# Mobile hydrogen peroxide vapour generator

**Who needs it, and why**
- Hospitals and laboratories disinfect empty rooms between uses.
- One person wheels the machine in, connects it, leaves and seals the room.
- The machine fills the room with vapour, then takes the vapour out again without help from the building's ventilation.

**Performance**
- Turns 10 g/min of 35% hydrogen peroxide solution into vapour.
- Releases it all round, at least 1,200 mm above the floor.
- Brings the room down to 1 ppm, confirmed with the customer's own meter.

**Size and handling**
- At most 700 mm wide, 750 mm long and 1,550 mm high, without leads.
- At most 80 kg with a full bottle.
- Handle takes a 200 N push.
- Stands safely on a 1 in 12 ramp.

**Must fit**
- Standard 5 litre bottle: 160 mm across, 306 mm high with its cap, 5.85 kg full. It must not stick out of the machine, and is changed without tools.
- One 230 V, 10 A socket, through a lead with an IEC 60320 C19 connector. At most 1,950 W.
- Our existing console: six-pole lead, 24 V, RS-485, with its own stop contact. A second generator can be chained to the first.

**Safety and care**
- Holds a spill of 0.7 litre. Anything beyond that stays away from the electrics.
- An emergency stop within reach from every side ends heating and vapour release.
- Wear parts are changed on site with hand tools.
- Everything exposed withstands the vapour and wiping down.

**Business**
- 150 machines a year.
- Works cost of €9,000 each, and no more than €50,000 for all tooling.

The designer's answer:

**What the cycle demands**

Evaporating 10 g/min takes 0.167 g/s × about 2.4 kJ/g = 400 W. I carry the vapour in 35 m³/h of warm air, so each cubic metre holds 600 / 35 = 17 g of solution. Clearing the room is a different duty: much more air, at low pressure.

The structure carries about 72 kg with a full bottle, so 706 N. On an uneven floor one front wheel may hang free, and the castor behind it then carries up to 40 kg. The handle must take 200 N at a height of 1,088 mm.

**Two air circuits, because one fan can't do both**

A single fan would save money. I estimate that the vapour line loses 1,320 Pa at 35 m³/h. A 250 mm impeller at 2,500 rpm has a tip speed of 32.7 m/s, and even its theoretical ceiling, 1.2 × 32.7² = 1,283 Pa, is too low. A small blower, at 35 m³/h, would need nearly three hours for one air change in a 100 m³ room.

So a 24 V scroll blower, rated 1,750 Pa at 35 m³/h, feeds the vapour line, and a 250 mm mains fan clears the room. They stack in one cabinet, 550 × 494 mm: air treatment below 410 mm, evaporator and electrics above it, and a distributor head on a neck.

**From bottle to vapour**

The bottle stands in a niche 163 mm deep. The evaporator's lagged stack is nearly 200 mm across. On the neck's axis it would overlap the niche, wall included, by about 18 mm, so it stands 23 mm further back and leaves about 5 mm. Its outlet pipe sits off-centre in the lid, on the neck's axis.

The blower blows straight up through eighteen 12 mm bores in an aluminium heater block, then up twelve bores in the evaporator's wall and down over its hot floor. A 316 stainless lance drips the solution there. The heaters are mica bands of 600 W and 1,000 W. The evaporator body is sand cast, which forms its deep cavity with a cheap pattern, and is turned all over; the heater block is turned from bar.

A peristaltic pump gives 0.2 ml a turn, so 10 g/min (8.8 ml/min) is 44 of its 100 rpm. Dosing needs 125 °C at the evaporator and 30 m³/h of air. A pressure switch across a 36 mm orifice in the shelf proves the air.

**Keeping vapour from condensing on the way up**

Four silicone conduits, 16 mm bore, lead to PTFE nozzles at 1,337 mm. Air moves through them at 12 m/s. Sponge sleeves lag them; I estimate walls at 58 °C or more against a dew point under 50 °C, still to be tested. Another fan, 175 mm, blows room air out of eight vents and mixes the vapour in.

Between its vents, the head bulges to a radius of 202 mm above a spigot of 100 mm, so no solid core could leave it. Rotation moulding in polypropylene needs no core and only a modest tool.

**Clearing the air**

Each side of the lower chamber holds a carbon bed with 1.55 kg of pellets and an H13 filter, 305 × 263 mm. A single bed at the rear would be simpler, but would halve the area.

Two aluminium flaps close the main way from the carbon beds to the fan until it runs. Each leaf weighs 0.72 N, with its weight 31 mm from the hinge, over a 102 × 156 mm window centred at 65 mm. It lifts at 0.72 × 31 / (0.0159 × 65) = 21.6 Pa. A small purge fan sends vapour through the lower chamber during gassing. It gives 16 Pa at most, so the flaps stay shut.

**Where a spill goes**

A sill, 5 mm above the niche's floor, holds a spill back. Seven drains and a chute lead it to the drip tray, which holds 0.8 litre. Beyond that the tray overflows at its rear into a metal sump, and a 16 mm pipe without joints leads past the mains parts and ends under the chassis. The pump and its tube joints hang over a pan that drains to the same tray.

Contactor, relays, power supply and control board sit in a gasketed cover on an aluminium panel, which also carries off their heat. Leads enter through split grommets. The head's leads run down inside the neck, away from the conduits, to two keyed plugs. The stop button on the crown drops a contactor for heaters and mains fans, and cuts blower and pump.

**Frame, castors and handle**

The chassis plate is 6.35 mm steel and weighs 12 kg. Aluminium would save 8 kg, but that weight is most useful down there. Sheet of 5052 aluminium makes the frame above it. The two braked castors at the rear and the two fixed wheels in front are rated 80 kg each.

With the bottle out the machine weighs 649 N, so with the front wheels blocked a push of 200 N needs 200 × 1,088 / 649 = 335 mm of support ahead of the mass centre. Castors under the front corners would give 144 mm, and 86 N would lift the rear. So the front wheels stand on legs, 379 mm ahead of the estimated mass centre, which leaves over a tenth for my estimates. Each turns on a bolt between two legs of 6.35 mm steel, welded under the chassis plate. With all the weight on the front wheels, 353 N × 184 mm = 65 N m on a section modulus of 3,236 mm³ gives 20 MPa.

The handle is one 32 × 1.5 mm stainless tube. Its loop has a radius of 270 mm; at 292 mm it would stand so far behind the neck that the machine would be 839 mm long. At the back of its loop, 100 N × 222 mm = 22 N m on a section modulus of 1,047 mm³ gives 21 MPa. Its legs run down to the partition and are steadied by acetal bushes 500 mm higher.

**What €50,000 of tooling allows**

At 150 machines a year, injection moulds for the large covers would use up the budget. I vacuum form most of them from flame-retardant ABS and rout the openings; the rear door is plain enough to be curved hot from flat sheet. Most sheet metal is laser cut, then folded or rolled on standard tools. Only the vent inserts, 1,200 a year and full of thin louvres, get an injection mould.

**Drives against their duties**

- Blower: the air takes 35 / 3,600 × 1,320 = 13 W. The motor gives 0.054 N m at 7,000 rpm, 40 W, so the wheel needs 32% efficiency.
- Room-clearing fan: 0.52 N m at 2,500 rpm, 136 W at the shaft. Filter resistance decides its flow.
- Head fan: 0.2 N m at 2,800 rpm, 59 W.

All are bought complete with motor and bearings.

**Building and servicing**

Assembly runs upward: chassis and lower chamber, partition with fan and flaps, uprights, evaporator on its shelf, electrics, pump, neck and covers. The head is piped on the bench. Its manifold slides over an O-ring as the head is lowered, and eight screws and two plugs finish the joint.

One screw frees each carbon bed and the filter behind it. The pump's tube is behind the rear door, which has four screws.

**Check against the brief**

- 10 g/min: pump and heaters suffice by calculation; complete evaporation to be tested.
- Release height: met; nozzles at 1,337 mm, on four sides.
- 1 ppm: to be tested.
- Width: met, 618 mm with the brake pedals swung outward.
- Length: met, 741 mm from the front wheels to the back of the handle.
- Height: met, 1,396 mm to the top of the stop button.
- Mass: about 72 kg by estimate; to be weighed.
- Handle, 200 N: met for strength, since even the whole push on one leg gives 200 N × 175 mm / 1,047 mm³ = 33 MPa, where 304 steel yields at about 205 MPa, and for tipping with the front wheels blocked, with 379 mm of support where 335 mm is needed.
- Ramp: met for tipping. The support is shortest at the rear, 165 mm behind the estimated mass centre with the bottle out, which would have to be 2 m up. Brake grip is to be tested.
- Bottle: met; it stands 1 mm inside the front face and is held by a cord that unhooks by hand. The cord's button projects 13 mm.
- Supply: 10 A met, at 8.4 A; 1,950 W not shown. Everything at its rating takes about 1,935 W, and heaters 1% over theirs would pass the limit. The duty needs about 730 W of their 1,600 W, so smaller bands, or a control that never runs both at full power, must settle it before release. The inlet is a C20.
- Console and chaining: met, with two six-pole sockets.
- Spill: 0.7 litre met, since the tray holds 0.8; the drains' flow beyond that is to be tested. The rest of a leaking bottle ends on the floor, by design.
- Emergency stop: met, on top in the middle, 1,396 mm up and at most 450 mm in from any side.
- Wear parts: met, with hex keys.
- Resistance to vapour and wiping down: to be tested. The bought fan's inlet ring is galvanised steel, which peroxide attacks, so it must become aluminium or stainless steel. Acetal resists peroxide poorly too, and the bushes of flaps and handle should be PVDF.
- Cost and tooling: not costed; quotes have yet to be set against €9,000 a machine and €50,000 of tooling. Formed covers, laser-cut sheet and a single injection mould serve them.

Two weak spots remain. Drawn backward with the castors blocked, the machine tips at 649 N × 165 / 1,088 = 98 N. This stays open: 200 N would need 335 mm of support behind as well, and so a machine at least 770 mm long. The buyer must say whether it may be only pushed over sills, front wheels first. And less than 6 Pa separates the purge fan from the flaps' lifting pressure; both are to be measured, and the leaves made heavier if they stir.

design.py (build123d, millimetres) builds the pieces and their assembly, and ends with product, the parts list, where each made piece names the folder of its shop programs. Its other words: bodies: what moves as one, the first standing still; joins: how the copies of a body hold; joints: a tree, each at 0 in the pose drawn; holds_by: the pair that keeps a setting, or hand, or load; stops: copies that meet at the end of a range; rolls: how it runs on the floor; cables: drawn only; order: each copy with the way it comes from, and how far; show: about six seconds of the product at work; comes_out: pulls right out; along: threaded on before the wire is fixed; in_place: wound, tied or threaded where it sits; yearly: how many are made in a year; spec: the ratings, loads, sizes and flows of such a product; drives: what moves each axis; tools: tool points with their payload. Part 1 of 5:

FILE: design.py
"""Mobile hydrogen peroxide vapour generator: a castored cabinet with a fixed distributor head."""

import functools
import math

from build123d import *


# Stock
THIN, SPUN, SHEET, PLATE, DECK = 1.21, 1.52, 2.28, 3.04, 6.35  # sheet and plate
WALL, WALL_SCATTER = 3, 0.18  # formed ABS
CLEAR = {3: 3.4, 4: 4.5, 5: 5.5, 8: 9, 12: 13}  # clearance holes
CLINCH = {3: 4.2, 4: 5.4, 5: 6.4}  # holes for self-clinching nuts
STANDOFF = {3: 4.2, 4: 7.1}  # holes for self-clinching standoffs
STUD_D, STUD_L = 4, 12  # self-clinching earth stud
INSERT_D, INSERT_HOLE_L = 6, 12  # M5 heat-set insert
TAP_L, TAP_DRILL_L = 15, 18  # blind M5 threads
RELIEF = 2.5
EDGE_BREAK = 0.25  # brushed onto the cut edges that a hand meets

# Cabinet: four convex faces and round corners
WIDTH, DEPTH = 550, 494
SIDE_R, FACE_R, CORNER_R = 1400, 3000, 50
CASTOR_H, SKIRT_Z, SEAM_Z, TOP_Z = 140, 410, 913, 986
FLOOR_Z, PARTITION_TOP, SHOULDER_Z = CASTOR_H + DECK, SKIRT_Z + PLATE, SEAM_Z - PLATE
BAY_H, COVER_H, UPRIGHT_H = SKIRT_Z - FLOOR_Z, SEAM_Z - SKIRT_Z - 1, SHOULDER_Z - PARTITION_TOP
FRAME_INSET, BASE_INSET = 4.5, 9
PANEL_HALF, SEAM_GAP = 147, 1.5

# Chassis and castors
CASTOR_X, CASTOR_Y, WHEEL_D, WHEEL_W, TRAIL = 210, 188, 100, 30, 32
AXLE_Y, AXLE_GAP, LEG_STEP_Y, LEG_END_Y = -400, 31, -216, -110  # the front wheels stand so far forward that a push of 200 N can't tip the machine
PEDAL_Y, PEDAL_Z, PEDAL_TURN = 52, 112, 15
RIM_H = 14
STRAP_W, STRAP_T, STRAP_TONGUE, STRAP_SCREW_Z = 62, 1.52, 24, 7
STRAP_X = WIDTH / 2 - BASE_INSET

# Lower chamber
BAY_X, BAY_Y, FLANGE = 190, 229, 28
BOLT_X, BOLT_Y, END_BOLT_X = 174, 214, 132
WALL_BOLTS_Y = (-210, -70, 70, 210)
HEPA_W, HEPA_H, HEPA_T = 305, 263, 30
SPONGE_W, SPONGE_R, SPONGE_T, SPONGE_GAP = 10, 3, 6, 4
PEG_Y, PEG_Z, PEG_L = 156.5, (70, 200), 20
BED_X, BED_HALF, BED_H = BAY_X + HEPA_T + 2 * SPONGE_GAP, 160, 262
BED_SLOT, BED_SLOTS, BED_PITCH = (62, 3), (4, 24), (70, 9.5)
FILLER_SLOT, FILLER_R, FILLER_X, FILLER_T, FILLER_GRIP, FILLER_PRESS = (20, 200), 8, 246, 12, 0.5, 3
WELL_Z, WELL_FLOOR_R, WELL_TOP_R, WELL_RIM_R, WELL_HOLE_D, WELL_BOLT_R = 310, 150, 175, 196, 186, 187
PILLAR_X, PILLAR_Y, PILLAR_D, SPIDER_Z = 108, 84, 12, 490
RING_T = 1.2
PILLAR_Z = WELL_Z + SPUN + RING_T
VEE_Z, VEE_FOOT, VEE_TOP, VEE_HALF = 160, 20, 96, 98
VEE_H = WELL_Z - VEE_Z
VEE_ANGLE = math.degrees(math.atan2(VEE_TOP - VEE_FOOT, VEE_H))
VEE_TABS, VEE_TAB_L, VEE_TAB_PLAY = (50, 140), 12, 0.1  # up each slope
HINGE_UP, ROD_D, SEAT_T, SEAT_BOND, FLAP_L, FLAP_HALF, FLAP_OPEN = 20, 4, 2, 0.15, 126, 90, 20
FLAP_WINDOW, STOP_UP, STOP_L = (102, 156), 106, 20
BUSH_D, BUSH_FLANGE_D, FLAP_BORE = 8.5, 10, 5.4  # the rods float 0.7 each way, so the seat alone sets a shut flap; fold, tabs, seat and adhesive stray 0.5
PURGE_Z, PURGE_PITCH, PURGE_HOLE, PURGE_T = 106, 71.5, 76, 25  # 80 mm fan, holes on a 71.5 square
GLAND_AT, SAMPLE_AT, FRAME_EARTH = (-115, 180), (115, 180), (-140, -175)

# Upper frame
UPRIGHT_X, UPRIGHT_Y, UPRIGHT_W, UPRIGHT_BOLT = 188, 143, 46, 10
SKIN_X = UPRIGHT_X + SHEET
WEB_Z = {"panel": (450, 680), "instruments": (600, 680), "shelf": (726, 748)}
RUNNER_BOLT_X, RUNNER_BOLT_Z, SPIDER_TAB_Z, SPIDER_TAB_W, SPIDER_ARM = 172, (532, 567), 506, 20, 26
SHELF_Z, SHELF_HALF, SHELF_EAR, SHELF_LIP = 706, 93, 760, 13
HEAD_SOCKETS_AT, BARREL_HOLE = [(-135, 13), (-135, 49)], 16.3  # from the shelf's orifice
SHOULDER_X = 110
STAND_X, STAND_HALF, STAND_BOLT, NECK_BOLT_R, STAND_EARTH = 112, 64, (128, 54), 89, (30, 40)
POST_X, POST_Y, POST_D = 205, 90, 20
BLOCK_W, BLOCK_L, BLOCK_H, BLOCK_REACH, BOND = 26, 40, 15, 29, 0.05
TONGUE_Y, TONGUE_W, TONGUE_L = 20, 16, 95
TONGUE_Z = {"right": (835, 648), "left": (835, 616)}  # the lower ones pass above the priming switch and below the pocket
BRACKET_H, BRACKET_W, DOOR_FLANGE, DOOR_NOTCH = 18, 15, 25, (7, 5)

# Where spilt peroxide goes: from niche and pump pan into the drip tray, and from there by sump and overflow pipe to the floor
RUNNER_Y, RUNNER_SIDE, RUNNER_EARTH, SUMP_DEEP, SUMP_RAMP, PAD_SIZE, PAD_T, PAD_Z = -120, 30, (-145, 545), 10, 25, (30, 10), 3, 21
TRAY_RAIL_X, TRAY_RAIL_L, TRAY_STOP_H, LIMBER, LIMBER_Y = 80, 96, 25, (24, 5), (-22, -58)
CHUTE_BORE, CHUTE_WALL, CHUTE_H = (132, 16), 8, 20
SPILL_D, SPILLS, SPILL_PITCH, SPILL_DOWN = 6, 7, 20, 10
OVERFLOW_AT, OVERFLOW_D, OVERFLOW_WALL, OVERFLOW_HOLE, OVERFLOW_Z = (110, -186), 16, 1.5, 20, 128
PAN_X, PAN_Z, PAN_W, PAN_LIP, PAN_BOLT_Z, CHEEK_H, REST_W = (24, 186), 715, 48, 27, (790, 870), 110, 24
PAN_Y = UPRIGHT_Y + UPRIGHT_W / 2
STUB_D, STUB_HOLE, STUB_BORE, DRAIN_HOSE_D, DRAIN_HOSE_BORE, DRAIN_BEND, DRAIN_FALL = 14, 10, 6, 12, 8, 25, (655, 625)
PAN_DRAIN, HOOD_DRAIN = (130, PAN_Y + PAN_W / 2), (106, -150)

# Blower, heater and evaporator
# 35 m3/h loses 1320 Pa from inlet filter to nozzles, which the blower gives at 7000 rpm, and leaves at 68 C.
# 10 g/min takes 400 W of the evaporator's heater, and the air 330 W.
STACK_Y = 23  # they stand so far behind the neck's axis, which leaves the bottle its whole depth in the niche
BLOWER_X, BLOWER_Z, BLOWER_BOLT, THROAT_D = -70, 612, (38, 33), 56
ORIFICE_D, PLENUM_TAP = 36, (54, 0)  # 35 m3/h drops 120 Pa across the orifice
BLOWER_HALF, BLOWER_INLET_R, BLOWER_INLET_L, INLET_TAP_Y, FILTER_Y = 26, 38, 54, 32, 38
GASKET_T, GASKET_GAP, THROAT_SEAL_T, BLOWER_FLANGE_T = 1, 0.8, 10, 8
ORING_BORE, ORING_CORD, SEAL_R, SEAL_DEEP = 125, 2, 64.7, 1.55
SPACER_D, SPACER_H, BASE_HALF, BASE_BOLT, BASE_EARTH = 12, 8, 95, 81, (-55, 86)
BODY_R, RECESS_R, BOLT_R, CAVITY_R, BORE_R = 75, 62, 69, 46, 55
BLOCK_HIGH, BODY_H, LID_H, STEP_H, CAVITY_FLOOR, PILOT_H = 56, 140, 8, 10, 26, 4
PROBE_Z, PROBE_D, PROBE_L, CUTOUT_Z, LANCE_R, LANCE_D, LANCE_WALL, FITTING_D = 18, 6, 45, 106, 41.5, 4, 0.5, 8
LANCE_ANGLE, LANCE_L, LANCE_ARM, LANCE_BEND, UNION_SEAT, UNION_L, SMALL_BARB_L = 15, 110, 146, 10, 9, 14, 12
BASE_Z = SHELF_Z + SHEET + SPACER_H
HEATER_Z = BASE_Z + DECK
BODY_Z = HEATER_Z + BLOCK_HIGH
LID_Z = BODY_Z + BODY_H
LID_TOP = LID_Z + LID_H
MANIFOLD_Z, LANCE_TOP = LID_TOP + 2, LID_TOP + 30
PIPE_D, PIPE_BORE, NIPPLE_D, NIPPLE_H, NIPPLE_SEAL_D, NIPPLE_SEAL_Z, NIPPLE_GROOVE = 40, 36, 44, 16, 41, 10, 2.7
SOCKET_D, SOCKET_L, MANIFOLD_R, MANIFOLD_NECK_R, MANIFOLD_NECK_H, MANIFOLD_H = 44.2, 17, 35, 29, 19, 46
SPIGOT_R, SPIGOT_D, SPLAY, STAY_THREAD, STAY_THREAD_L = 24, 16, 17, 6, 8
SPIGOT_BORE, PORT_L, PORT_SEAT, MANIFOLD_ROOF, PRESS = 13, 26, 11, 34, 0.09
BAND_Z, LAG_BORE, LAG_LOW_R, LAG_HIGH_R, LAG_SLOT, JACKET_LID_BORE_R = 60, 79.5, 91, 96.5, 36, 56
KEY_NOTCH_H, KEY_NOTCH_ANGLE, CLIP_W, LAG_CLIP_Z = 12, 35, 9, (1, 30, 128)
LAG_HIGH_H = LID_TOP + SPACER_H - BODY_Z
HOSE_D, HOSE_BORE, HOSE_BEND, BARB_L = 22, 16, 28, 18
CONDUIT_KNEE, CONDUIT_RISER, LAGGING_D, LAGGING_GRIP = 1175, 136, 32, 0.4  # the knee takes each conduit wide of the head's impeller
PUMP_X, PUMP_Z, PUMP_BOLT, PUMP_PORT, PUMP_HOLE = 100, 780, 24, 14, 40
TUBE_D, TUBE_BORE = 6.4, 3.2

# Electrics
PANEL_Z0, PANEL_Z1 = 417, 702
BOX_SIZE, BOX_FLANGE, BOX_DEEP, BOX_R, BOX_POST_L, BOX_POST_PITCH = (252, 259), (304, 283), 60, 10, 8, 96
BOX_GASKET_W, BOX_GASKET_T = 6, 8
ENTRIES, ENTRY_SLOT, ENTRY_WAYS, ENTRY_PITCH = [(-53, 552), (53, 552), (-62, 676)], (98, 14), 8, 12
RAIL_Z, RAIL_L, RAIL_BOLT = 615, 236, 105  # DIN rail 35 x 7.5
BOARD_Y, BOARD_Z, BOARD_SIZE, BOARD_HOLES, BOARD_T, BOARD_LIFT = 38, 485, (160, 100), (75, 45), 1.6, 10
BOARD_PLUGS = {"supply": (-58, 41), "stop": (-40, 41), "head fan": (-25, 41), "pump": (-7, 41), "probe": (9, 41), "sensors": (27, 41), "relays": (53, 41),
               "purge fan": (-58, -41), "aeration fan": (-36, -41), "blower": (-12, -41), "front": (22, -41), "console": (52, -41)}
FILTER_AT, FILTER_BOLT, EARTH_AT = (-90, 478), 42, (-53, 480)
SENSOR_AT, SENSOR_BOLT, AIRFLOW_AT, AIRFLOW_BOLT = (60, 645), 54, (-65, 640), 37
SENSOR_SIZE, CELL_R, CELL_L, CELL_PORTS, AIRFLOW_SIZE, AIRFLOW_PORT = (92, 84, 50), 13, 60, (26, 50), (58, 58, 32), 10

# Covers
GRILLE_Z, GRILLE_PITCH, GRILLE_SLOTS, GRILLE_SLOT, GRILLE_Y, GRILLE_L = 575, 11, 19, 6, 104, 140
BEAD, BEAD_H, TOP_ROUND, DRAFT = 4, 22, 38, 3
FRONT_Y, CURL_R = -246, 52
NICHE_HALF, NICHE_Z0, NICHE_Z1, NICHE_DEPTH, NICHE_ARCH, NICHE_DRAFT, NICHE_ROUNDER = 94, 594, 914, 163, 62, 2, 10
NICHE_CORNER, MOUTH_R = 14, 5
RIBS, RIB_PITCH, RIB_TOP, RIB_H, RIB_FLANK, RIB_START = 8, 20, 6, 3, 45, 14
DRAIN_D, DRAIN_Y = 7, -200  # between the ribs, under the bottle
SILL_SIZE, SILL_Z, SILL_TAPE = (204, 16), 591, 1  # it stands 5 above the niche's floor
ALCOVE_HALF, ALCOVE_Z0, ALCOVE_Z1, ALCOVE_DEPTH = 132, 435, 577, 20
ALCOVE_Y = FRONT_Y + ALCOVE_DEPTH
POCKET_X, POCKET_Z0, POCKET_Z1, POCKET_DEPTH = -134, 634, 740, 52
TRAY_HALF, TRAY_Z, TRAY_H, TRAY_L, TRAY_DRAFT, TRAY_T = 120, 512, 52, 101, 3, 2
TRAY_WINDOW, TRAY_WINDOW_Z, PLUG_WINDOW, PLUG_Z, PLUG_BOLT, PLUG_EARTH = (248, 62), 537, (214, 50), 468, 119, (-119, 22)
PRIME_AT, PRIME_HOLE = (124, 617), (11, 30)
CORD_Z, CORD_D, BUTTON_X = 728, 4, (-114, 110)
FEED_AT, FEED_HOLE = (56, 856), 10
BOTTLE_Y, BOTTLE_Z, BOTTLE_R, BOTTLE_SHOULDER, BOTTLE_NECK = -165, NICHE_Z0 + RIB_H + WALL_SCATTER, 80, 242, 294
SWITCH_X, CONSOLE_X, INLET_X, LINK_X, LAMP_X, BREAKER_X = -88, -58, -12, 28, 58, 90
INLET_Z, SWITCH_HOLE = 462, (22, 30)
INLET_HOLE, INLET_BOLT, INLET_FLANGE, INLET_FLANGE_T = (32, 25), 21, (53, 32), 3  # IEC 60320 C20 inlet, two screws 42 apart
COLLAR_R, COLLAR_FRONT, COLLAR_Z, COLLAR_CROWN, COLLAR_BRIM, BRIM_BOND = 140, -152, 1083, 900, 18, 0.15
COLLAR_PAD_W, COLLAR_PAD_T, COLLAR_PAD_Z = 236, 3, 1053
HANDLE_D, HANDLE_WALL, HANDLE_X, HANDLE_Y, HANDLE_Z = 32, 1.5, 222, -192, 1088
HANDLE_BEND, HANDLE_LOOP, HANDLE_SPLAY, PLUG_LIP, HANDLE_BUSH_D, HANDLE_BUSH_SLIT = 64, 270, 17, 4, 38, 4

# Neck and head; the head's heights are from HEAD_Z
NECK_R, NECK_HOLE_D, NECK_Z, NECK_TOP, HEAD_Z, NECK_SCREW_Z = 101, 158, 1035, 1149.5, 1150, 1129
COLLAR_HOLE, HANDLE_HOLE = 2 * NECK_R + 2, HANDLE_D + 2
HEAD_WALL, HEAD_SPIGOT_R, HEAD_SPIGOT_L, HEAD_WAIST, HEAD_RISE = 4.5, 100, 38, 10, 22
HEAD_SEAT_R, HEAD_BORE_R, HEAD_BORE_L, NOTCH_W, NOTCH_DEEP, NOTCH_ANGLE, LOCK_ANGLE, LOCK_SINK = 99, 96.2, 41, 8, 4, 22.5, 67.5, 7
HEAD_LINE = [(140, 24), (175, 53), (197, 91), (202, 125), (187, 165), (143, 201), (75, 220), (0, 225)]
CROWN_Z = HEAD_Z + HEAD_LINE[-1][1]
VENT_R, VENT_Z, VENT_TILT, VENT_BOSS_R, VENT_FLARE, VENT_BLEND, VENT_HOLE = 223, 138, 20, 50, 12, 22, 82
NOZZLE_R, NOZZLE_Z, NOZZLE_BOSS_R, NOZZLE_HOLE, NOZZLE_THREAD = 187, 187, 23, 28.5, 28
STOP_HOLE = 22.5  # 22 mm push-button
DUCT_Z, DUCT_R, DUCT_TOP, DUCT_THROAT, DUCT_FLANGE = 1104, 58, 1254, 100, 1145
CAGE_R, CAGE_SEAM, CAGE_WINDOWS, MOTOR_BOLT_R, MOTOR_TOP = 95.8, 11, [(1148, 30), (1250, 38)], 29, 1322  # a window's sill and half angle
DUCT_SKIRT_R = CAGE_R - SPUN - 0.2
STAY_BAR_W, STAY_BOLT_R = 16, 76
CONDUIT_R, CONDUIT_HOLE, GLAND_R, GLAND_HOLE = 76, 29, 76, 12.3
LEG_ANGLE, GLAND_ASIDE, LEAD_BOSS_AT, LEAD_BOSS_D, LEAD_BOSS_H = 135, 22.5, (-24, 0), 13, 6  # the leads run down outside this leg of the cage
TIE_Z, TIE_W, TIE_T, TIE_HALF, TIE_SLOT = (1290, 1232), 3.6, 1, 5.6, (3, 4.5)  # a slot lies between these angles

UP, DOWN, RIGHT, LEFT, FRONT, REAR = (0, 0, 1), (0, 0, -1), (1, 0, 0), (-1, 0, 0), (0, -1, 0), (0, 1, 0)
ON_FLOOR, HANGING = (Align.CENTER, Align.CENTER, Align.MIN), (Align.CENTER, Align.CENTER, Align.MAX)
BOTH = [Rot(0, 0, 0), Rot(0, 0, 180)]


def sin(degrees):
    return math.sin(math.radians(degrees))


def cos(degrees):
    return math.cos(math.radians(degrees))


def tan(degrees):
    return math.tan(math.radians(degrees))


def at(x, y, z, way=UP):
    """A place whose own z points along way; on upright faces its own y points up."""
    return Location(Plane((x, y, z), x_dir=RIGHT if way[2] else (-way[1], way[0], 0), z_dir=way))


def behind(places, grip):
    """The nuts' places for screws that pass through grip."""
    return [place * Pos(0, 0, -grip) * Rot(180, 0, 0) for place in places]


def corners(x, y):
    return [(x, y), (x, -y), (-x, -y), (-x, y)]


def ring(radius, count, start=0):
    return [(radius * cos(start + 360 * k / count), radius * sin(start + 360 * k / count)) for k in range(count)]


def flat(points, z=0, way=UP):
    return [at(x, y, z, way) for x, y in points]


def drill(d, places, depth=8):
    """Plain holes in the part being built, depth to each side of their places."""
    with Locations(*places):
        Hole(d / 2, depth)


def blind(d, places, depth):
    """Blind holes in the part being built, each ending in a 118 degree drill point."""
    with Locations(*places):
        Cylinder(d / 2, depth, align=HANGING, mode=Mode.SUBTRACT)
        with Locations(Pos(0, 0, -depth) * Rot(180, 0, 0)):
            Cone(d / 2, 0, d / 2 / tan(59), align=ON_FLOOR, mode=Mode.SUBTRACT)


def tapped(d, core, places, length, depth):
    """Blind tapped holes: the thread at its major diameter, and the tap drill below it."""
    blind(core, places, depth)
    with Locations(*places):
        Cylinder(d / 2, length, align=HANGING, mode=Mode.SUBTRACT)


def break_edges(faces, size):
    """Breaks the edges round some faces of the part being built; with a size of 0 they stay as the laser leaves them."""
    edges = [edge for face in faces for edge in face.edges()]
    if size:
        chamfer([edge for edge in edges if edges.count(edge) == 1], size)


def folded(line, t, radius=None):
    """Section of a folded sheet. One face runs through line, and the metal lies to its left."""
    radius = radius or t
    points = [Vector(*p) for p in line]
    ways = [(b - a).normalized() for a, b in zip(points, points[1:])]
    lefts = [Vector(-w.Y, w.X) for w in ways]
    shifts = [lefts[0], *((a + b) / (1 + a.dot(b)) for a, b in zip(lefts, lefts[1:])), lefts[-1]]
    other = [p + s * t for p, s in zip(points, shifts)]
    with BuildSketch() as section:
        Polygon(*points, *other[::-1], align=None)
        for k in range(1, len(points) - 1):
            turns_left = ways[k - 1].cross(ways[k]).Z > 0
            for corner, inside in ((other[k], turns_left), (points[k], not turns_left)):
                fillet(section.vertices().sort_by_distance(corner)[0], radius if inside else radius + t)
    return section.sketch


def turned(*outline):
    """A body of revolution about z through the (radius, height) points."""
    with BuildPart() as body:
        with BuildSketch(Plane.XZ):
            Polygon(*outline, align=None)
        revolve(axis=Axis.Z)
    return body.part


def sector(r0, r1, z0, z1, start, end):
    """A piece of a ring about z, between two angles."""
    with BuildPart() as piece:
        with BuildSketch(Plane.XZ.rotated((0, 0, start))):
            with Locations((r0, z0)):
                Rectangle(r1 - r0, z1 - z0, align=Align.MIN)
        revolve(axis=Axis.Z, revolution_arc=end - start)
    return piece.part


def row(count, pitch):
    return [(k - (count - 1) / 2) * pitch for k in range(count)]


@functools.cache
def plan(inset=0.0):
    """The cabinet's outline, moved in by inset."""
    with BuildSketch() as outline:
        arcs = [(s * (SIDE_R - WIDTH / 2), 0, SIDE_R) for s in (1, -1)] + [(0, s * (FACE_R - DEPTH / 2), FACE_R) for s in (1, -1)]
        for k, (x, y, radius) in enumerate(arcs):
            with Locations(Location((x, y), 45)):
                Circle(radius - inset, mode=Mode.INTERSECT if k else Mode.ADD)
        fillet(outline.vertices(), CORNER_R - inset)
    return outline.sketch


def on_face(x, inset, z):
    """A place inset behind the convex rear face, with its own y square to that face."""
    turn = math.degrees(math.asin(x / (FACE_R - inset)))
    return Pos(0, DEPTH / 2 - FACE_R, z) * Rot(0, 0, -turn) * Pos(0, FACE_R - inset, 0)


# Hole patterns and places that several pieces share
BLOCK_INSET = WALL + BOND + BLOCK_REACH
SIDE_BLOCK_Y = on_face(BOLT_X, BLOCK_INSET, 0).position.Y
BRACKET_INSET = FACE_R - math.hypot(END_BOLT_X, BOLT_Y + FACE_R - DEPTH / 2)
UPRIGHT_BOLTS_Y = [s * (UPRIGHT_Y + d) for s in (1, -1) for d in (UPRIGHT_BOLT, -UPRIGHT_BOLT)]
WALL_TOP_Y = [*UPRIGHT_BOLTS_Y, SIDE_BLOCK_Y, -SIDE_BLOCK_Y]
END_BOLTS_X = (-END_BOLT_X, 0, END_BOLT_X)
WELL_BOLTS = ring(WELL_BOLT_R, 6, 30)
PILLARS = corners(PILLAR_X, PILLAR_Y)
HANDLE_FEET = [(HANDLE_X, HANDLE_Y), (-HANDLE_X, HANDLE_Y)]
TIE_BOLTS, JACKET_BOLTS = ring(BOLT_R, 4, 45), ring(BOLT_R, 4)
STACK = Pos(0, STACK_Y, 0)
LANCE_AT, PIPE_AT = ring(LANCE_R, 1, LANCE_ANGLE)[0], (0, -STACK_Y)  # in the evaporator's lid
HEAD_GLANDS = [ring(GLAND_R, 1, LEG_ANGLE + s * GLAND_ASIDE)[0] for s in (1, -1)]
NECK_BOLTS = ring(NECK_BOLT_R, 8, 22.5)
MANIFOLD_TOP = MANIFOLD_H + (SPIGOT_R - 10) * tan(SPLAY)
STAY_BOLTS, STAY_BAR_Z = ring(STAY_BOLT_R, 2, 45), DUCT_FLANGE - SPUN - DECK
CAGE_SCREW_Z = HEAD_Z - HEAD_SPIGOT_L + NOTCH_DEEP - 3.8  # the heads' rims stop in the spigot's notches
TONGUE_END = Location((NICHE_HALF - TONGUE_Y * tan(NICHE_DRAFT), FRONT_Y + TONGUE_Y), NICHE_DRAFT) * Pos(WALL, 0, 0)  # behind the niche's side wall
TONGUES = [Pos(0, 0, z) * Rot(0, turn, 0) for side, turn in (("right", 0), ("left", 180)) for z in TONGUE_Z[side]]
TONGUE_INSERTS = [place * TONGUE_END * at(0, 0, 0, LEFT) for place in TONGUES]
VEE_FACE = Pos(VEE_FOOT, 0, 0) * Rot(0, VEE_ANGLE, 0) * Pos(-SHEET, 0, 0)  # inside of the slope: z up it, x outward
HINGE = VEE_FACE * Pos(-SEAT_BOND - SEAT_T - THIN - ROD_D / 2, 0, HINGE_UP)
FLAP_STOP = (HINGE * Rot(0, -FLAP_OPEN, 0) * Pos(ROD_D / 2 - STANDOFF[4] / 2, 0, STOP_UP)).position
SPIGOTS = [Rot(0, 0, 90 * k) * Pos(SPIGOT_R, 0, MANIFOLD_H) * Rot(0, SPLAY, 0) for k in range(4)]
VENTS = [Rot(0, 0, 22.5 + 45 * k) * Pos(VENT_R, 0, VENT_Z) * Rot(0, 90 - VENT_TILT, 0) * Rot(0, 0, 90) for k in range(8)]
NOZZLES = [Rot(0, 0, 90 * k) * Pos(NOZZLE_R, 0, NOZZLE_Z) * Rot(0, 90, 0) for k in range(4)]


def round_neck(radius, z, count=8, start=0):
    return [Rot(0, 0, start + 360 * k / count) * at(radius, 0, z, RIGHT) for k in range(count)]


def cage_screws(radius, z0=0):
    return round_neck(radius, CAGE_SCREW_Z - z0, 4, NOTCH_ANGLE)


def lock_screws(radius, z0=0):
    return round_neck(radius, NECK_SCREW_Z - z0, 2, LOCK_ANGLE)


# ---- Chassis and lower chamber ----


def make_chassis_plate(edge=EDGE_BREAK):
    """Steel, which keeps the centre of mass low; the castors stand as far into its rear corners as their forks allow."""
    with BuildPart() as plate:
        extrude(plan(BASE_INSET), amount=DECK)
        break_edges(plate.faces().filter_by(Plane.XY), edge)
        drill(CLEAR[12], flat([(s * CASTOR_X, CASTOR_Y) for s in (1, -1)]))
        drill(CLEAR[8], flat([SAMPLE_AT]))
        drill(OVERFLOW_HOLE, flat([OVERFLOW_AT]))
        drill(CLEAR[5], flat([(s * BOLT_X, y) for s in (1, -1) for y in WALL_BOLTS_Y]))
        drill(CLEAR[5], flat([(x, s * BOLT_Y) for s in (1, -1) for x in END_BOLTS_X]))
    return plate.part


def make_chassis_rim(edge=EDGE_BREAK):
    """Half of the band that is welded under the chassis plate's edge."""
    with BuildPart() as rim:
        with BuildSketch():
            add(plan(BASE_INSET))
            add(plan(BASE_INSET + PLATE), mode=Mode.SUBTRACT)
            split(bisect_by=Plane.YZ.offset(0.5))
        extrude(amount=RIM_H)
        break_edges(rim.faces().filter_by(GeomType.CYLINDER), edge)
        drill(CLINCH[4], [at(STRAP_X, 0, STRAP_SCREW_Z, RIGHT)])
    return rim.part


def make_wheel_leg(edge=EDGE_BREAK):
    """Welded on edge under the chassis plate, with a step that passes under the rim. Two of them hold a front wheel; the origin is on its axle."""
    top, step, end = CASTOR_H - WHEEL_D / 2, LEG_STEP_Y - AXLE_Y, LEG_END_Y - AXLE_Y
    with BuildPart() as leg:
        with BuildSketch():
            Polygon((-16, -20), (end, top - 26), (end, top), (step, top), (step, top - RIM_H - 2), (-16, 16), align=None)
            fillet(vertices(), 6)
        extrude(amount=DECK / 2, both=True)
        break_edges(leg.faces().filter_by(Plane.XY), edge)
        drill(CLEAR[8], [at(0, 0, 0)])
    return leg.part


def make_filter_wall():
    """The face that the HEPA filter seals on; its top flange leaves room for the well."""
    half, gap, inner = BAY_Y - SHEET, 110, BAY_X - FLANGE
    with BuildPart() as wall:
        with BuildSketch(Plane.XZ):
            add(folded([(inner, 0), (BAY_X, 0), (BAY_X, BAY_H), (inner, BAY_H)], SHEET))
        extrude(amount=half, both=True)
        with Locations((BAY_X, 0, BAY_H)):
            Box(3 * FLANGE, 2 * gap, 6 * SHEET, mode=Mode.SUBTRACT)
        with Locations((BAY_X - SHEET / 2, 0, BAY_H)):
            Box(SHEET, 2 * (gap - RELIEF), 4 * SHEET, align=HANGING)
        with BuildSketch(Plane.YZ.offset(BAY_X)):
            with Locations((0, HEPA_H / 2)):
                RectangleRounded(HEPA_W - 30, HEPA_H - 36, 10)
        extrude(amount=-SHEET, mode=Mode.SUBTRACT)
        drill(CLINCH[5], flat([(BOLT_X, y) for y in WALL_BOLTS_Y]) + flat([(BOLT_X, y) for y in WALL_TOP_Y], BAY_H))
        drill(STANDOFF[4], [at(BAY_X, s * PEG_Y, z, RIGHT) for s in (1, -1) for z in PEG_Z])
    return wall.part


def make_end_wall():
    half, inner = BAY_X - FLANGE - 4, BAY_Y - FLANGE
    with BuildPart() as wall:
        with BuildSketch(Plane.YZ):
            add(folded([(inner, 0), (BAY_Y, 0), (BAY_Y, BAY_H), (inner, BAY_H)], SHEET))
        extrude(amount=half, both=True)
        with Locations((0, BAY_Y - SHEET / 2, BAY_H / 2)):
            Box(2 * BAY_X, SHEET, BAY_H - 6 * SHEET)
            with GridLocations(BAY_X + half + RELIEF, 0, 2, 1):
                Box(BAY_X - half - RELIEF, SHEET, BAY_H)
        drill(CLINCH[5], [at(x, BOLT_Y, z) for x in END_BOLTS_X for z in (0, BAY_H)])
    return wall.part


def bed_slots():
    with BuildSketch() as slots:
        with Locations((0, BED_H / 2)):
            with GridLocations(*BED_PITCH, *BED_SLOTS):
                SlotOverall(*BED_SLOT)
    return slots.sketch


def filler_slot(more=0):
    with BuildSketch() as slot:
        RectangleRounded(FILLER_SLOT[0] + 2 * more, FILLER_SLOT[1] + 2 * more, FILLER_R + more)
    return slot.sketch


def guard_section():
    with BuildSketch() as section:
        add(plan(BASE_INSET))
        add(plan(BASE_INSET + THIN), mode=Mode.SUBTRACT)
        split(bisect_by=Plane.YZ.offset(PANEL_HALF))
    return section.sketch


def guard_slot(y, edge):
    """What one slot and its broken edges take out of the guard's curved skin."""
    with BuildPart() as patch:
        with BuildSketch():
            add(guard_section())
            with Locations((STRAP_X, y)):
                Rectangle(30, BED_PITCH[0], mode=Mode.INTERSECT)
        whole = extrude(amount=BED_PITCH[1] / 2, both=True)
        with BuildSketch(Plane.YZ.offset(STRAP_X + 1)):
            with Locations((y, 0)):
                SlotOverall(*BED_SLOT)
        extrude(amount=-15, mode=Mode.SUBTRACT)
        if edge:
            chamfer([rim for face in patch.faces() for wire in face.inner_wires() for rim in wire.edges()], edge)
    return whole - patch.part


def make_bed_guard(edge=EDGE_BREAK):
    """The carbon bed's slotted outer skin, which wraps round both corners."""
    slots = [guard_slot(y, edge) for y in row(BED_SLOTS[0], BED_PITCH[0])]
    with BuildPart() as guard:
        extrude(guard_section(), amount=BED_H)
        break_edges(guard.faces().filter_by(GeomType.CYLINDER), edge)
        with Locations(*[(0, 0, BED_H / 2 + z) for z in row(BED_SLOTS[1], BED_PITCH[1])]):
            add(slots, mode=Mode.SUBTRACT)
    return guard.part


def make_bed_tray():
    """The carbon bed's inner screen; its four flanges meet the guard, and the top one has the slot that fills and empties the bed."""
    bend = 2 * THIN + 0.6
    with BuildPart() as tray:
        with BuildSketch(Plane.XZ):
            add(folded([(STRAP_X, BED_H), (BED_X, BED_H), (BED_X, 0), (STRAP_X, 0)], THIN))
        extrude(amount=BED_HALF - bend, both=True)
        with BuildSketch(Plane.XY.offset(bend)):
            add(folded([(STRAP_X, BED_HALF), (BED_X, BED_HALF), (BED_X, -BED_HALF), (STRAP_X, -BED_HALF)], THIN))
        extrude(amount=BED_H - 2 * bend)
        extrude(plan(BASE_INSET + THIN + 0.2), amount=BED_H, mode=Mode.INTERSECT)
        extrude(Plane.YZ.offset(BED_X) * bed_slots(), amount=THIN, mode=Mode.SUBTRACT)
        extrude(Pos(FILLER_X, 0, BED_H) * filler_slot(), amount=-THIN, mode=Mode.SUBTRACT)
    return tray.part


def make_filler_plug():
    """Silicone sponge that fills the slot; the partition holds it down on the carbon."""
    with BuildPart() as plug:
        extrude(filler_slot(FILLER_GRIP), amount=FILLER_T)
    return plug.part


def make_filter_gasket():
    """Soft silicone sponge on each face of a HEPA filter; the bed's strap squeezes both by a third."""
    with BuildPart() as gasket:
        with BuildSketch():
            RectangleRounded(HEPA_W, HEPA_H, SPONGE_R)
            RectangleRounded(HEPA_W - 2 * SPONGE_W, HEPA_H - 2 * SPONGE_W, SPONGE_R, mode=Mode.SUBTRACT)
        extrude(amount=SPONGE_T)
    return gasket.part


def make_bed_strap(edge=EDGE_BREAK):
    """Holds a carbon bed: its tongue hooks into the partition and one screw draws its foot to the rim."""
    high = SKIRT_Z - (CASTOR_H - RIM_H) - 1
    with BuildPart() as strap:
        with BuildSketch():
            Rectangle(STRAP_W, high, align=(Align.CENTER, Align.MIN))
            Rectangle(STRAP_TONGUE, high + 9, align=(Align.CENTER, Align.MIN))
            fillet(vertices(), 3)
        extrude(amount=STRAP_T)
        break_edges(strap.faces().filter_by(Plane.XY), edge)
        drill(CLEAR[4], [at(0, STRAP_SCREW_Z, 0)])
    return strap.part


def make_partition(edge=EDGE_BREAK):
    with BuildPart() as plate:
        with BuildSketch():
            add(plan(FRAME_INSET))
            Circle(WELL_TOP_R + 4, mode=Mode.SUBTRACT)
            with GridLocations(2 * STRAP_X + STRAP_T - 1.2, 0, 2, 1):
                SlotOverall(STRAP_TONGUE + 4, PLATE, rotation=90, mode=Mode.SUBTRACT)
        extrude(amount=PLATE)
        break_edges(plate.faces().filter_by(Plane.XY), edge)
        drill(CLEAR[5], flat([(s * BOLT_X, y) for s in (1, -1) for y in WALL_TOP_Y]))
        drill(CLEAR[5], flat([(x, s * BOLT_Y) for s in (1, -1) for x in END_BOLTS_X]))
        drill(CLINCH[4], flat(WELL_BOLTS))
        drill(CLEAR[8], flat(HANDLE_FEET))
        drill(OVERFLOW_HOLE, flat([OVERFLOW_AT]))
        drill(STUD_D, flat([FRAME_EARTH]))
        drill(GLAND_HOLE, flat([GLAND_AT, SAMPLE_AT]))
    return plate.part


def make_well():
    deep = PARTITION_TOP - WELL_Z
    with BuildPart() as well:
        with BuildSketch(Plane.XZ):
            add(folded([(WELL_HOLE_D / 2, 0), (WELL_FLOOR_R, 0), (WELL_TOP_R, deep), (WELL_RIM_R, deep)], SPUN, 4))
        revolve(axis=Axis.Z)
        drill(CLEAR[5], flat(PILLARS), 3)
        drill(CLEAR[4], flat(WELL_BOLTS, deep), 3)
    return well.part


def vee_tabs(play=0):
    """Section of the tabs that locate the end plates on the slopes."""
    with BuildSketch() as tabs:
        with Locations(*[Location((VEE_FOOT, 0), -VEE_ANGLE) * Pos(-SHEET / 2, up) for up in VEE_TABS]):
            Rectangle(SHEET + 2 * play, VEE_TAB_L + 2 * play)
        mirror(about=Plane.YZ)
    return tabs.sketch


def make_flap_housing():
    """The inverted pyramid's two slopes, each with a window that a flap closes."""
    rim = VEE_TOP + FLANGE - 2
    with BuildPart() as vee:
        with BuildSketch(Plane.XZ):
            side = [(VEE_FOOT, 0), (VEE_TOP - SHEET * tan(VEE_ANGLE), VEE_H - SHEET), (rim, VEE_H - SHEET)]
            add(folded([*[(-x, z) for x, z in side[::-1]], *side], SHEET))
        extrude(amount=VEE_HALF, both=True)
        extrude(Plane.XZ * vee_tabs(), amount=VEE_HALF + SHEET, both=True)
        for turn in BOTH:
            with BuildSketch(Plane(turn * HINGE * at(0, 0, FLAP_L / 2 + 2, RIGHT))):
                RectangleRounded(*FLAP_WINDOW[::-1], 8)
            extrude(amount=12, mode=Mode.SUBTRACT)
        drill(CLEAR[5], flat(PILLARS, VEE_H))
    return vee.part


def housing_end():
    with BuildPart() as end:
        with BuildSketch():
            Polygon((-VEE_FOOT - 3, -5), (VEE_FOOT + 3, -5), (VEE_TOP + 6, VEE_H), (-VEE_TOP - 6, VEE_H), align=None)
            fillet(vertices(), 2)
            add(vee_tabs(VEE_TAB_PLAY), mode=Mode.SUBTRACT)
        extrude(amount=SHEET)
        drill(BUSH_D, flat([(s * HINGE.position.X, HINGE.position.Z) for s in (1, -1)]))
    return end.part


def make_housing_front():
    with BuildPart() as end:
        add(housing_end())
        drill(STANDOFF[4], flat([(s * FLAP_STOP.X, FLAP_STOP.Z) for s in (1, -1)]))
    return end.part


def make_housing_rear():
    with BuildPart() as end:
        add(housing_end())
        drill(PURGE_HOLE, [at(0, PURGE_Z, 0)])
        drill(CLINCH[4], flat([(x, PURGE_Z + y) for x, y in corners(PURGE_PITCH / 2, PURGE_PITCH / 2)]))
    return end.part


def make_flap():
    """A leaf whose lower edge is curled round its rod; the origin is on the hinge."""
    r = ROD_D / 2
    with BuildPart() as flap:
        with BuildSketch(Plane.XZ):
            Circle(r + THIN)
            Circle(r, mode=Mode.SUBTRACT)
            Rectangle(10, 10, align=Align.MIN, mode=Mode.SUBTRACT)
            with Locations((r, 0)):
                Rectangle(THIN, FLAP_L, align=Align.MIN)
        extrude(amount=FLAP_HALF, both=True)
    return flap.part


def make_flap_seat():
    with BuildPart() as seat:
        with BuildSketch():
            RectangleRounded(2 * FLAP_HALF, FLAP_L - 4, 5)
            RectangleRounded(*FLAP_WINDOW[::-1], 8, mode=Mode.SUBTRACT)
        extrude(amount=SEAT_T)
    return seat.part


def make_flap_rod():
    with BuildPart() as rod:
        Cylinder(ROD_D / 2, 2 * VEE_HALF + 8)
    return rod.part


def make_flap_bush():
    """The long flange centres the flap between the end plates, and the flap keeps the bush from walking out."""
    bore, seat, long = FLAP_BORE / 2, (BUSH_D + 0.1) / 2, VEE_HALF - FLAP_HALF - 0.3
    return turned((bore, -4), (seat - 0.4, -4), (seat, -3.3), (seat, 0), (BUSH_FLANGE_D / 2, 0), (BUSH_FLANGE_D / 2, long), (bore, long))


def make_fan_pillar():
    long = SPIDER_Z - PILLAR_Z
    with BuildPart() as pillar:
        Cylinder(PILLAR_D / 2, long, align=ON_FLOOR)
        chamfer(pillar.edges().filter_by(GeomType.CIRCLE), 0.5)
        tapped(5, 4.2, [at(0, 0, long), at(0, 0, 0, DOWN)], TAP_L, TAP_DRILL_L)
    return pillar.part


SPIDER_TABS = [at(s * RUNNER_BOLT_X, UPRIGHT_Y - UPRIGHT_W / 2 - PLATE, SPIDER_TAB_Z, FRONT) for s in (1, -1)]


def make_fan_spider():
    """Carries the aeration fan on four pillars; two tabs tie it to the rear uprights, so that it can't sway within the fan's speeds."""
    lean, face = math.degrees(math.atan2(PILLAR_Y, PILLAR_X)), UPRIGHT_Y - UPRIGHT_W / 2
    reach = RUNNER_BOLT_X + SPIDER_TAB_W / 2
    with BuildPart() as spider:
        with BuildSketch():
            Circle(66)
            for turn in (lean, -lean):
                SlotCenterToCenter(2 * math.hypot(PILLAR_X, PILLAR_Y), SPIDER_ARM, rotation=turn)
            fillet(vertices().filter_by(lambda v: math.hypot(v.X, v.Y) < 70 and abs(v.Y) > 1), 12)
            with Locations(*[(s * (PILLAR_X + reach) / 2, PILLAR_Y) for s in (1, -1)]):
                Rectangle(reach - PILLAR_X, SPIDER_ARM)
            Circle(30, mode=Mode.SUBTRACT)
        extrude(amount=PLATE)
        for s in (1, -1):
            with BuildSketch(Plane.YZ.offset(s * RUNNER_BOLT_X)):
                add(folded([(PILLAR_Y, 0), (face, 0), (face, SPIDER_TAB_Z - SPIDER_Z + 9)], PLATE))
            extrude(amount=SPIDER_TAB_W / 2, both=True)
        drill(CLEAR[5], flat(PILLARS + ring(50, 4, 45)) + [Pos(0, 0, -SPIDER_Z) * place for place in SPIDER_TABS], 4)
    return spider.part


# ---- Upper frame ----


def make_upright():
    """A channel with a tab at each end; the origin is at the foot of its web's outer face."""
    half, bend, tab = UPRIGHT_W / 2, 2 * SHEET + 1, UPRIGHT_X - BOLT_X + 11
    with BuildPart() as upright:
        with BuildSketch(Plane.XY.offset(bend)):
            add(folded([(1 - FLANGE, -half), (0, -half), (0, half), (1 - FLANGE, half)], SHEET))
        extrude(amount=UPRIGHT_H - 2 * bend)
        with BuildSketch(Plane.XZ):
            add(folded([(-tab, 0), (0, 0), (0, UPRIGHT_H), (-tab, UPRIGHT_H)], SHEET))
        extrude(amount=half - bend, both=True)
        for d, z in ((CLEAR[5], 0), (CLINCH[5], UPRIGHT_H)):
            drill(d, flat([(BOLT_X - UPRIGHT_X, s * UPRIGHT_BOLT) for s in (1, -1)], z), 3)
        drill(CLINCH[5], [at(0, 0, z - PARTITION_TOP, RIGHT) for z in sorted({z for pair in WEB_Z.values() for z in pair})])
        drill(CLINCH[5], [at(RUNNER_BOLT_X - UPRIGHT_X, 0, z - PARTITION_TOP, REAR) for z in (SPIDER_TAB_Z, *RUNNER_BOLT_Z, *PAN_BOLT_Z)], UPRIGHT_W)
    return upright.part


def make_shelf():
    """Carries evaporator and blower, and is the airflow switch's orifice between them; its ears bolt to all four uprights. The origin is under the orifice."""
    high, bend = SHELF_EAR - SHELF_Z, 2 * SHEET + 1
    with BuildPart() as shelf:
        with BuildSketch(Plane.XZ):
            add(folded([(-SKIN_X, high), (-SKIN_X, 0), (SKIN_X, 0), (SKIN_X, high)], SHEET))
        extrude(amount=SHELF_HALF, both=True)
        with BuildSketch(Plane.YZ):
            add(folded([(SHELF_HALF + bend, -SHELF_LIP), (SHELF_HALF + bend, SHEET), (-SHELF_HALF - bend, SHEET), (-SHELF_HALF - bend, -SHELF_LIP)], SHEET))
        extrude(amount=UPRIGHT_X - 32, both=True)
        for x in (UPRIGHT_X, -SKIN_X):
            with BuildSketch(Plane.YZ.offset(x)):
                with Locations((-STACK_Y, high)):
                    RectangleRounded(2 * UPRIGHT_Y + 36, high - 10, 5, align=(Align.CENTER, Align.MAX))
            extrude(amount=SHEET)
        drill(ORIFICE_D, [at(0, 0, 0)])
        drill(12, flat([PLENUM_TAP]))
        drill(BARREL_HOLE, flat(HEAD_SOCKETS_AT))
        drill(CLINCH[4], flat(corners(*BLOWER_BOLT)))
        drill(CLINCH[5], flat(corners(BASE_BOLT, BASE_BOLT)))
        drill(CLEAR[5], [at(x, y - STACK_Y, z - SHELF_Z, RIGHT) for x, y in corners(UPRIGHT_X, UPRIGHT_Y) for z in WEB_Z["shelf"]])
    return shelf.part


def make_shoulder_plate():
    with BuildPart() as plate:
        with BuildSketch():
            add(plan(FRAME_INSET))
            split(bisect_by=Plane.YZ.offset(SHOULDER_X))
            fillet(vertices().group_by(Axis.X)[0], 4)
        extrude(amount=PLATE)
        drill(CLEAR[5], flat([(BOLT_X, y) for y in UPRIGHT_BOLTS_Y] + [(END_BOLT_X, BOLT_Y), (POST_X, POST_Y), (POST_X, -POST_Y)]))
        drill(CLINCH[5], flat([*corners(*STAND_BOLT)[:2], (BOLT_X, SIDE_BLOCK_Y), (END_BOLT_X, -BOLT_Y)]))
        drill(HANDLE_BUSH_D, flat(HANDLE_FEET[:1]))
    return plate.part


def make_neck_stand():
    """Bridges the shoulder plates inside the collar."""
    high, foot = NECK_Z - SEAM_Z, STAND_X + FLANGE
    with BuildPart() as stand:
        with BuildSketch(Plane.XZ):
            side = [(STAND_X, high - PLATE), (STAND_X, 0), (foot, 0)]
            add(folded([*[(-x, z) for x, z in side[::-1]], *side], PLATE))
        extrude(amount=STAND_HALF, both=True)
        with Locations((0, 0, high)):
            Cylinder(NECK_R + 2, PLATE, align=HANGING)
        drill(NECK_HOLE_D, [at(0, 0, high)])
        drill(CLINCH[5], flat(NECK_BOLTS, high))
        drill(CLEAR[5], flat(corners(*STAND_BOLT)))
        drill(STUD_D, [at(-STAND_X, *STAND_EARTH, RIGHT)])
    return stand.part


def web_plate(z0, z1, name):
    """A flat plate across two uprights; its own x is the cabinet's y, and its own y the height above z0."""
    with BuildPart() as plate:
        with BuildSketch():
            RectangleRounded(2 * UPRIGHT_Y + 30, z1 - z0, 6, align=(Align.CENTER, Align.MIN))
        extrude(amount=SHEET)
        drill(CLEAR[5], flat([(s * UPRIGHT_Y, z - z0) for s in (1, -1) for z in WEB_Z[name]]))
    return plate.part


INSTRUMENT_Z0 = WEB_Z["instruments"][0] - 12
BOX_Z = (PANEL_Z0 + PANEL_Z1) / 2
BOX_POSTS = [(s * UPRIGHT_Y, BOX_Z + z) for s in (1, -1) for z in row(3, BOX_POST_PITCH)]
RAIL_BOLTS = [(s * RAIL_BOLT, RAIL_Z) for s in (1, -1)]
FILTER_BOLTS = [(FILTER_AT[0], FILTER_AT[1] + s * FILTER_BOLT) for s in (1, -1)]
BOARD_POSTS = [(BOARD_Y + y, BOARD_Z + z) for y, z in corners(*BOARD_HOLES)]
INSTRUMENT_BOLTS = [(y + s * reach, z) for (y, z), reach in ((SENSOR_AT, SENSOR_BOLT), (AIRFLOW_AT, AIRFLOW_BOLT)) for s in (1, -1)]
PUMP_SCREWS = [at(PUMP_X + x, PAN_Y, PUMP_Z + z, FRONT) for x, z in corners(PUMP_BOLT, PUMP_BOLT)]
PAN_SCREWS = [at(RUNNER_BOLT_X, PAN_Y + SHEET, z, REAR) for z in PAN_BOLT_Z]
PAN_GROMMET = at(PUMP_X + PUMP_PORT, PAN_Y, FEED_AT[1], FRONT)


def make_electrical_panel():
    """The back of the sealed box for the electrics, and its heat sink. It faces left, so its own x is the cabinet's -y."""
    with BuildPart() as panel:
        add(web_plate(PANEL_Z0, PANEL_Z1, "panel"))
        for d, points in ((CLINCH[4], RAIL_BOLTS + FILTER_BOLTS), (STANDOFF[3], BOARD_POSTS), (STANDOFF[4], BOX_POSTS), (STUD_D, [EARTH_AT])):
            drill(d, flat([(-y, z - PANEL_Z0) for y, z in points]))
        with BuildSketch():
            with Locations(*[(-y, z - PANEL_Z0) for y, z in ENTRIES]):
                SlotOverall(*ENTRY_SLOT)
        extrude(amount=SHEET, mode=Mode.SUBTRACT)
    return panel.part


def box_form(under=0.0, margin=0):
    """The electrics cover's solid shape on a slab; the origin is in the middle of its flange's underside."""
    skin = WALL - under
    with BuildPart() as form:
        with BuildSketch(Plane.XY.offset(skin)):
            RectangleRounded(BOX_SIZE[0] + 2 * skin, BOX_SIZE[1] + 2 * skin, BOX_R + skin)
        extrude(amount=BOX_DEEP, taper=DRAFT)
        fillet(form.edges().group_by(Axis.Z)[-1], 6 + skin)
        with Locations((0, 0, skin)):
            Box(BOX_FLANGE[0] + 2 * margin, BOX_FLANGE[1] + 2 * margin, 10, align=HANGING)
        fillet(form.faces().filter_by(Plane.XY).sort_by(Axis.Z)[1].inner_wires()[0].edges(), 2 + under)
    return form.part


BOX_HOLES = flat([(y, z - BOX_Z) for y, z in BOX_POSTS], WALL)


def make_electrics_cover():
    """Keeps the vapour, and fingers, from all the switchgear and the board. Their 22 W leave through the panel, with a rise of about 10 K."""
    with BuildPart() as cover:
        add(box_form())
        add(box_form(WALL, 5), mode=Mode.SUBTRACT)
        drill(CLEAR[4], BOX_HOLES)
    return cover.part


BOX_GASKET_EDGES = [(BOX_SIZE[0] + 2 * out, BOX_SIZE[1] + 2 * out, BOX_R + out) for out in (5, 5 + BOX_GASKET_W)]


def make_box_gasket():
    """Silicone sponge under the electrics cover's flange; the standoffs let it be squeezed by 28%."""
    with BuildPart() as gasket:
        with BuildSketch():
            RectangleRounded(*BOX_GASKET_EDGES[1])
            RectangleRounded(*BOX_GASKET_EDGES[0], mode=Mode.SUBTRACT)
        extrude(amount=BOX_GASKET_T)
    return gasket.part


def make_instrument_plate():
    with BuildPart() as plate:
        add(web_plate(INSTRUMENT_Z0, WEB_Z["instruments"][1] + 12, "instruments"))
        drill(CLINCH[4], flat([(y, z - INSTRUMENT_Z0) for y, z in INSTRUMENT_BOLTS]))
    return plate.part

def make_pump_pan():
    """Carries the pump with its head toward the rear door, and catches what leaks from its tube or from any of the three joints in the cabinet.

    A forked tab holds the lance's arm, so that the union hangs over the pan. The origin is on the cabinet's middle plane, level with the pan's front face and underside."""
    high, rest, here = PAN_BOLT_Z[1] + 12 - PAN_Z, LANCE_TOP - PAN_Z, Pos(0, -PAN_Y, -PAN_Z)
    with BuildPart() as pan:
        with BuildSketch(Plane.YZ.offset(PAN_X[0])):
            add(folded([(0, high), (0, 0), (PAN_W, 0), (PAN_W, PAN_LIP)], SHEET))
        extrude(amount=PAN_X[1] - PAN_X[0])
        with BuildSketch(Plane.XZ):
            with Locations((LANCE_AT[0], rest + 8)):
                RectangleRounded(REST_W, rest - high + 16, 4, align=(Align.CENTER, Align.MAX))
                SlotCenterToCenter(16, LANCE_D + 0.5, rotation=90, mode=Mode.SUBTRACT)
        extrude(amount=-SHEET)
        drill(PUMP_HOLE, [here * at(PUMP_X, PAN_Y, PUMP_Z, FRONT)])
        drill(CLEAR[4], [here * place for place in PUMP_SCREWS])
        drill(CLEAR[5], [here * place for place in PAN_SCREWS])
        drill(FEED_HOLE, [here * PAN_GROMMET])
        drill(STUB_HOLE, [here * at(*PAN_DRAIN, PAN_Z)])
    return pan.part


def make_pan_cheek():
    """Welded over each end of the pump's pan, and high enough to keep splashes from the heaters' terminals."""
    with BuildPart() as cheek:
        with BuildSketch():
            with Locations((0, -3)):
                RectangleRounded(PAN_W + 3, CHEEK_H, 3, align=Align.MIN)
        extrude(amount=SHEET)
    return cheek.part


def make_drain_stub():
    """Welded flush into the pump's pan and into the tray's hood; the origin is on its shoulder."""
    seat, barb, bore = STUB_HOLE / 2 - 0.1, DRAIN_HOSE_BORE / 2 + 0.4, STUB_BORE / 2
    return turned((bore, -SHEET), (seat, -SHEET), (seat, 0), (STUB_D / 2, 0), (STUB_D / 2, 3), (barb, 3), (barb, BARB_L), (barb - 0.6, BARB_L + 3), (bore, BARB_L + 3))


RUNNER_HALF, RUNNER_L = TRAY_HALF + 0.6, RUNNER_Y - ALCOVE_Y - 0.5
CHUTE_Z = NICHE_Z0 - WALL - BOND - CHUTE_H
HOOD_H = CHUTE_Z - TRAY_Z
SUMP_LINE = [(0, HOOD_H), (0, -SUMP_DEEP), (SUMP_DEEP / tan(SUMP_RAMP) - RUNNER_L, -SUMP_DEEP), (-RUNNER_L, 0)]


def make_tray_runner(edge=EDGE_BREAK):
    """A sump under the drip tray, which falls from its front lip to the overflow pipe; it also props the floor of the bottle's niche.

    The origin is on its back wall, level with the tray's underside."""
    prop = NICHE_Z0 - WALL - TRAY_Z - 0.1 - SHEET
    with BuildPart() as runner:
        with BuildSketch(Plane.YZ):
            add(folded(SUMP_LINE, SHEET))
        extrude(amount=RUNNER_HALF + SHEET, both=True)
        break_edges(runner.faces().sort_by(Axis.Y)[:1], edge)
        with BuildSketch(Plane.YZ):
            add(folded([(-30, prop), (0, prop), (0, 0)], SHEET))
        extrude(amount=60, both=True)
        with BuildSketch(Plane.XZ):
            with Locations((0, sum(RUNNER_BOLT_Z) / 2 - TRAY_Z - 4)):
                RectangleRounded(2 * RUNNER_BOLT_X + 20, 58, 4)
        extrude(amount=-SHEET)
        drill(CLEAR[5], [at(s * RUNNER_BOLT_X, 0, z - TRAY_Z, REAR) for s in (1, -1) for z in RUNNER_BOLT_Z])
        drill(STUD_D, [at(RUNNER_EARTH[0], 0, RUNNER_EARTH[1] - TRAY_Z, REAR)])
        drill(OVERFLOW_D + 0.2, [at(OVERFLOW_AT[0], OVERFLOW_AT[1] - RUNNER_Y, -SUMP_DEEP)])
    return runner.part


def sump_section():
    """The room inside the runner and its hood, seen from the side; only its lower part passes the front panel's window."""
    behind_panel = WALL + 0.5 - RUNNER_L
    with BuildSketch() as section:
        Polygon(*SUMP_LINE, (-RUNNER_L, RUNNER_SIDE), (behind_panel, RUNNER_SIDE), (behind_panel, HOOD_H), align=None)
        fillet(section.vertices().group_by(Axis.Y)[0], SHEET)
    return section.sketch


def make_tray_hood():
    """Its legs are the sump's ends, welded tight all round, and no hand gets past it to fans or mains when the tray is out. The chute stands on it, over a slot wider than its bore."""
    half = RUNNER_HALF + SHEET
    with BuildPart() as hood:
        with BuildSketch(Plane.XZ):
            add(folded([(half, -SUMP_DEEP), (half, HOOD_H), (-half, HOOD_H), (-half, -SUMP_DEEP)], SHEET))
        extrude(amount=RUNNER_L)
        extrude(Plane.YZ * sump_section(), amount=half, both=True, mode=Mode.INTERSECT)
        extrude(Pos(0, DRAIN_Y - RUNNER_Y, HOOD_H) * chute_outline(2), amount=-SHEET, mode=Mode.SUBTRACT)
        drill(STUB_HOLE, [at(HOOD_DRAIN[0], HOOD_DRAIN[1] - RUNNER_Y, HOOD_H)])
    return hood.part


def make_tray_rail():
    """Welded on edge into the sump. It carries the tray, and stops it short of the back wall, so that its overflow runs down behind it and through the notches."""
    stop = [(ALCOVE_Y + TRAY_L - RUNNER_Y - (TRAY_H - z) * tan(TRAY_DRAFT), z) for z in (TRAY_STOP_H, 0)]
    with BuildPart() as rail:
        with BuildSketch():
            Polygon((-TRAY_RAIL_L, -SUMP_DEEP), (0, -SUMP_DEEP), (0, TRAY_STOP_H), *stop, (-TRAY_RAIL_L, 0), align=None)
            add(sump_section(), mode=Mode.INTERSECT)
            with Locations(*[(y, -SUMP_DEEP) for y in LIMBER_Y]):
                RectangleRounded(LIMBER[0], 2 * LIMBER[1], 3, mode=Mode.SUBTRACT)
        extrude(amount=SHEET / 2, both=True)
    return rail.part


OVERFLOW_L = TRAY_Z - SUMP_DEEP - OVERFLOW_Z


def make_overflow_pipe():
    """Welded flush into the sump's floor. It has no joint on its way past the mains parts, and ends under the chassis."""
    with BuildPart() as pipe:
        Cylinder(OVERFLOW_D / 2, OVERFLOW_L, align=ON_FLOOR)
        Hole(OVERFLOW_D / 2 - OVERFLOW_WALL)
    return pipe.part


def chute_outline(more=0):
    with BuildSketch() as outline:
        RectangleRounded(CHUTE_BORE[0] + 2 * more, CHUTE_BORE[1] + 2 * more, 3 + more)
    return outline.sketch


def make_drain_chute():
    """Cemented under the niche's floor: it carries the bottle, and walls in the drains all the way down to the tray."""
    with BuildPart() as chute:
        extrude(chute_outline(CHUTE_WALL), amount=CHUTE_H)
        extrude(chute_outline(), amount=CHUTE_H, mode=Mode.SUBTRACT)
    return chute.part


def sill_outline():
    with BuildSketch() as outline:
        RectangleRounded(*SILL_SIZE, 4)
    return outline.sketch


def make_sill_tape():
    """Closed-cell foam with adhesive on both sides."""
    with BuildPart() as tape:
        with BuildSketch():
            add(sill_outline())
            with Locations((0, NICHE_Z0 - MOUTH_R - SILL_Z)):
                RectangleRounded(2 * (NICHE_HALF + MOUTH_R), NICHE_Z1 - NICHE_Z0, NICHE_CORNER + MOUTH_R, align=(Align.CENTER, Align.MIN), mode=Mode.SUBTRACT)
        extrude(amount=SILL_TAPE)
    return tape.part


def make_niche_sill():
    """Bonded across the foot of the niche's mouth, so that a spill leaves only by the drains."""
    with BuildPart() as sill:
        extrude(sill_outline(), amount=WALL)
    return sill.part


def make_tray_pad():
    """Sponge that rubs on the tray's side; the pair holds it with 10 N."""
    with BuildPart() as pad:
        with BuildSketch():
            RectangleRounded(*PAD_SIZE, 3)
        extrude(amount=PAD_T)
    return pad.part


def make_door_bracket():
    """The origin is at the foot's hole; the upright leg lies on the door."""
    reach = BRACKET_INSET - WALL - BOND
    with BuildPart() as bracket:
        with BuildSketch(Plane.YZ):
            add(folded([(-10, 0), (reach, 0), (reach, BRACKET_H + 10)], SHEET))
        extrude(amount=BRACKET_W / 2, both=True)
        drill(CLINCH[5], [at(0, 0, 0), at(0, reach, BRACKET_H, REAR)], 4)
    return bracket.part


def make_connector_plate():
    """Lies behind the front panel's lower window; its own y is the height above PLUG_Z."""
    with BuildPart() as plate:
        with BuildSketch():
            RectangleRounded(2 * PLUG_BOLT + 22, PLUG_WINDOW[1] + 14, 5)
            with Locations((SWITCH_X, 0)):
                Rectangle(*SWITCH_HOLE, mode=Mode.SUBTRACT)
            with Locations((INLET_X, INLET_Z - PLUG_Z)):
                Rectangle(*INLET_HOLE, mode=Mode.SUBTRACT)
        extrude(amount=SHEET)
        drill(BARREL_HOLE, flat([(x, 0) for x in (CONSOLE_X, LINK_X, LAMP_X, BREAKER_X)]))
        drill(CLINCH[4], flat([(s * PLUG_BOLT, 0) for s in (1, -1)]))
        drill(CLINCH[3], flat([(INLET_X + s * INLET_BOLT, INLET_Z - PLUG_Z) for s in (1, -1)]))
        drill(STUD_D, flat([PLUG_EARTH]))
    return plate.part


# ---- Heater, evaporator and vapour line ----


def make_base_plate():
    with BuildPart() as plate:
        with BuildSketch():
            RectangleRounded(2 * BASE_HALF, 2 * BASE_HALF, 14)
            Circle(THROAT_D / 2, mode=Mode.SUBTRACT)
        extrude(amount=DECK)
        drill(CLEAR[5] + 1, flat(TIE_BOLTS + corners(BASE_BOLT, BASE_BOLT)))
        drill(STUD_D, flat([BASE_EARTH]))
        drill(5, flat([PLENUM_TAP]))
    return plate.part


AIR_HOLE_D, AIR_HOLES = 12, ring(40, 12, 15) + ring(20, 6)
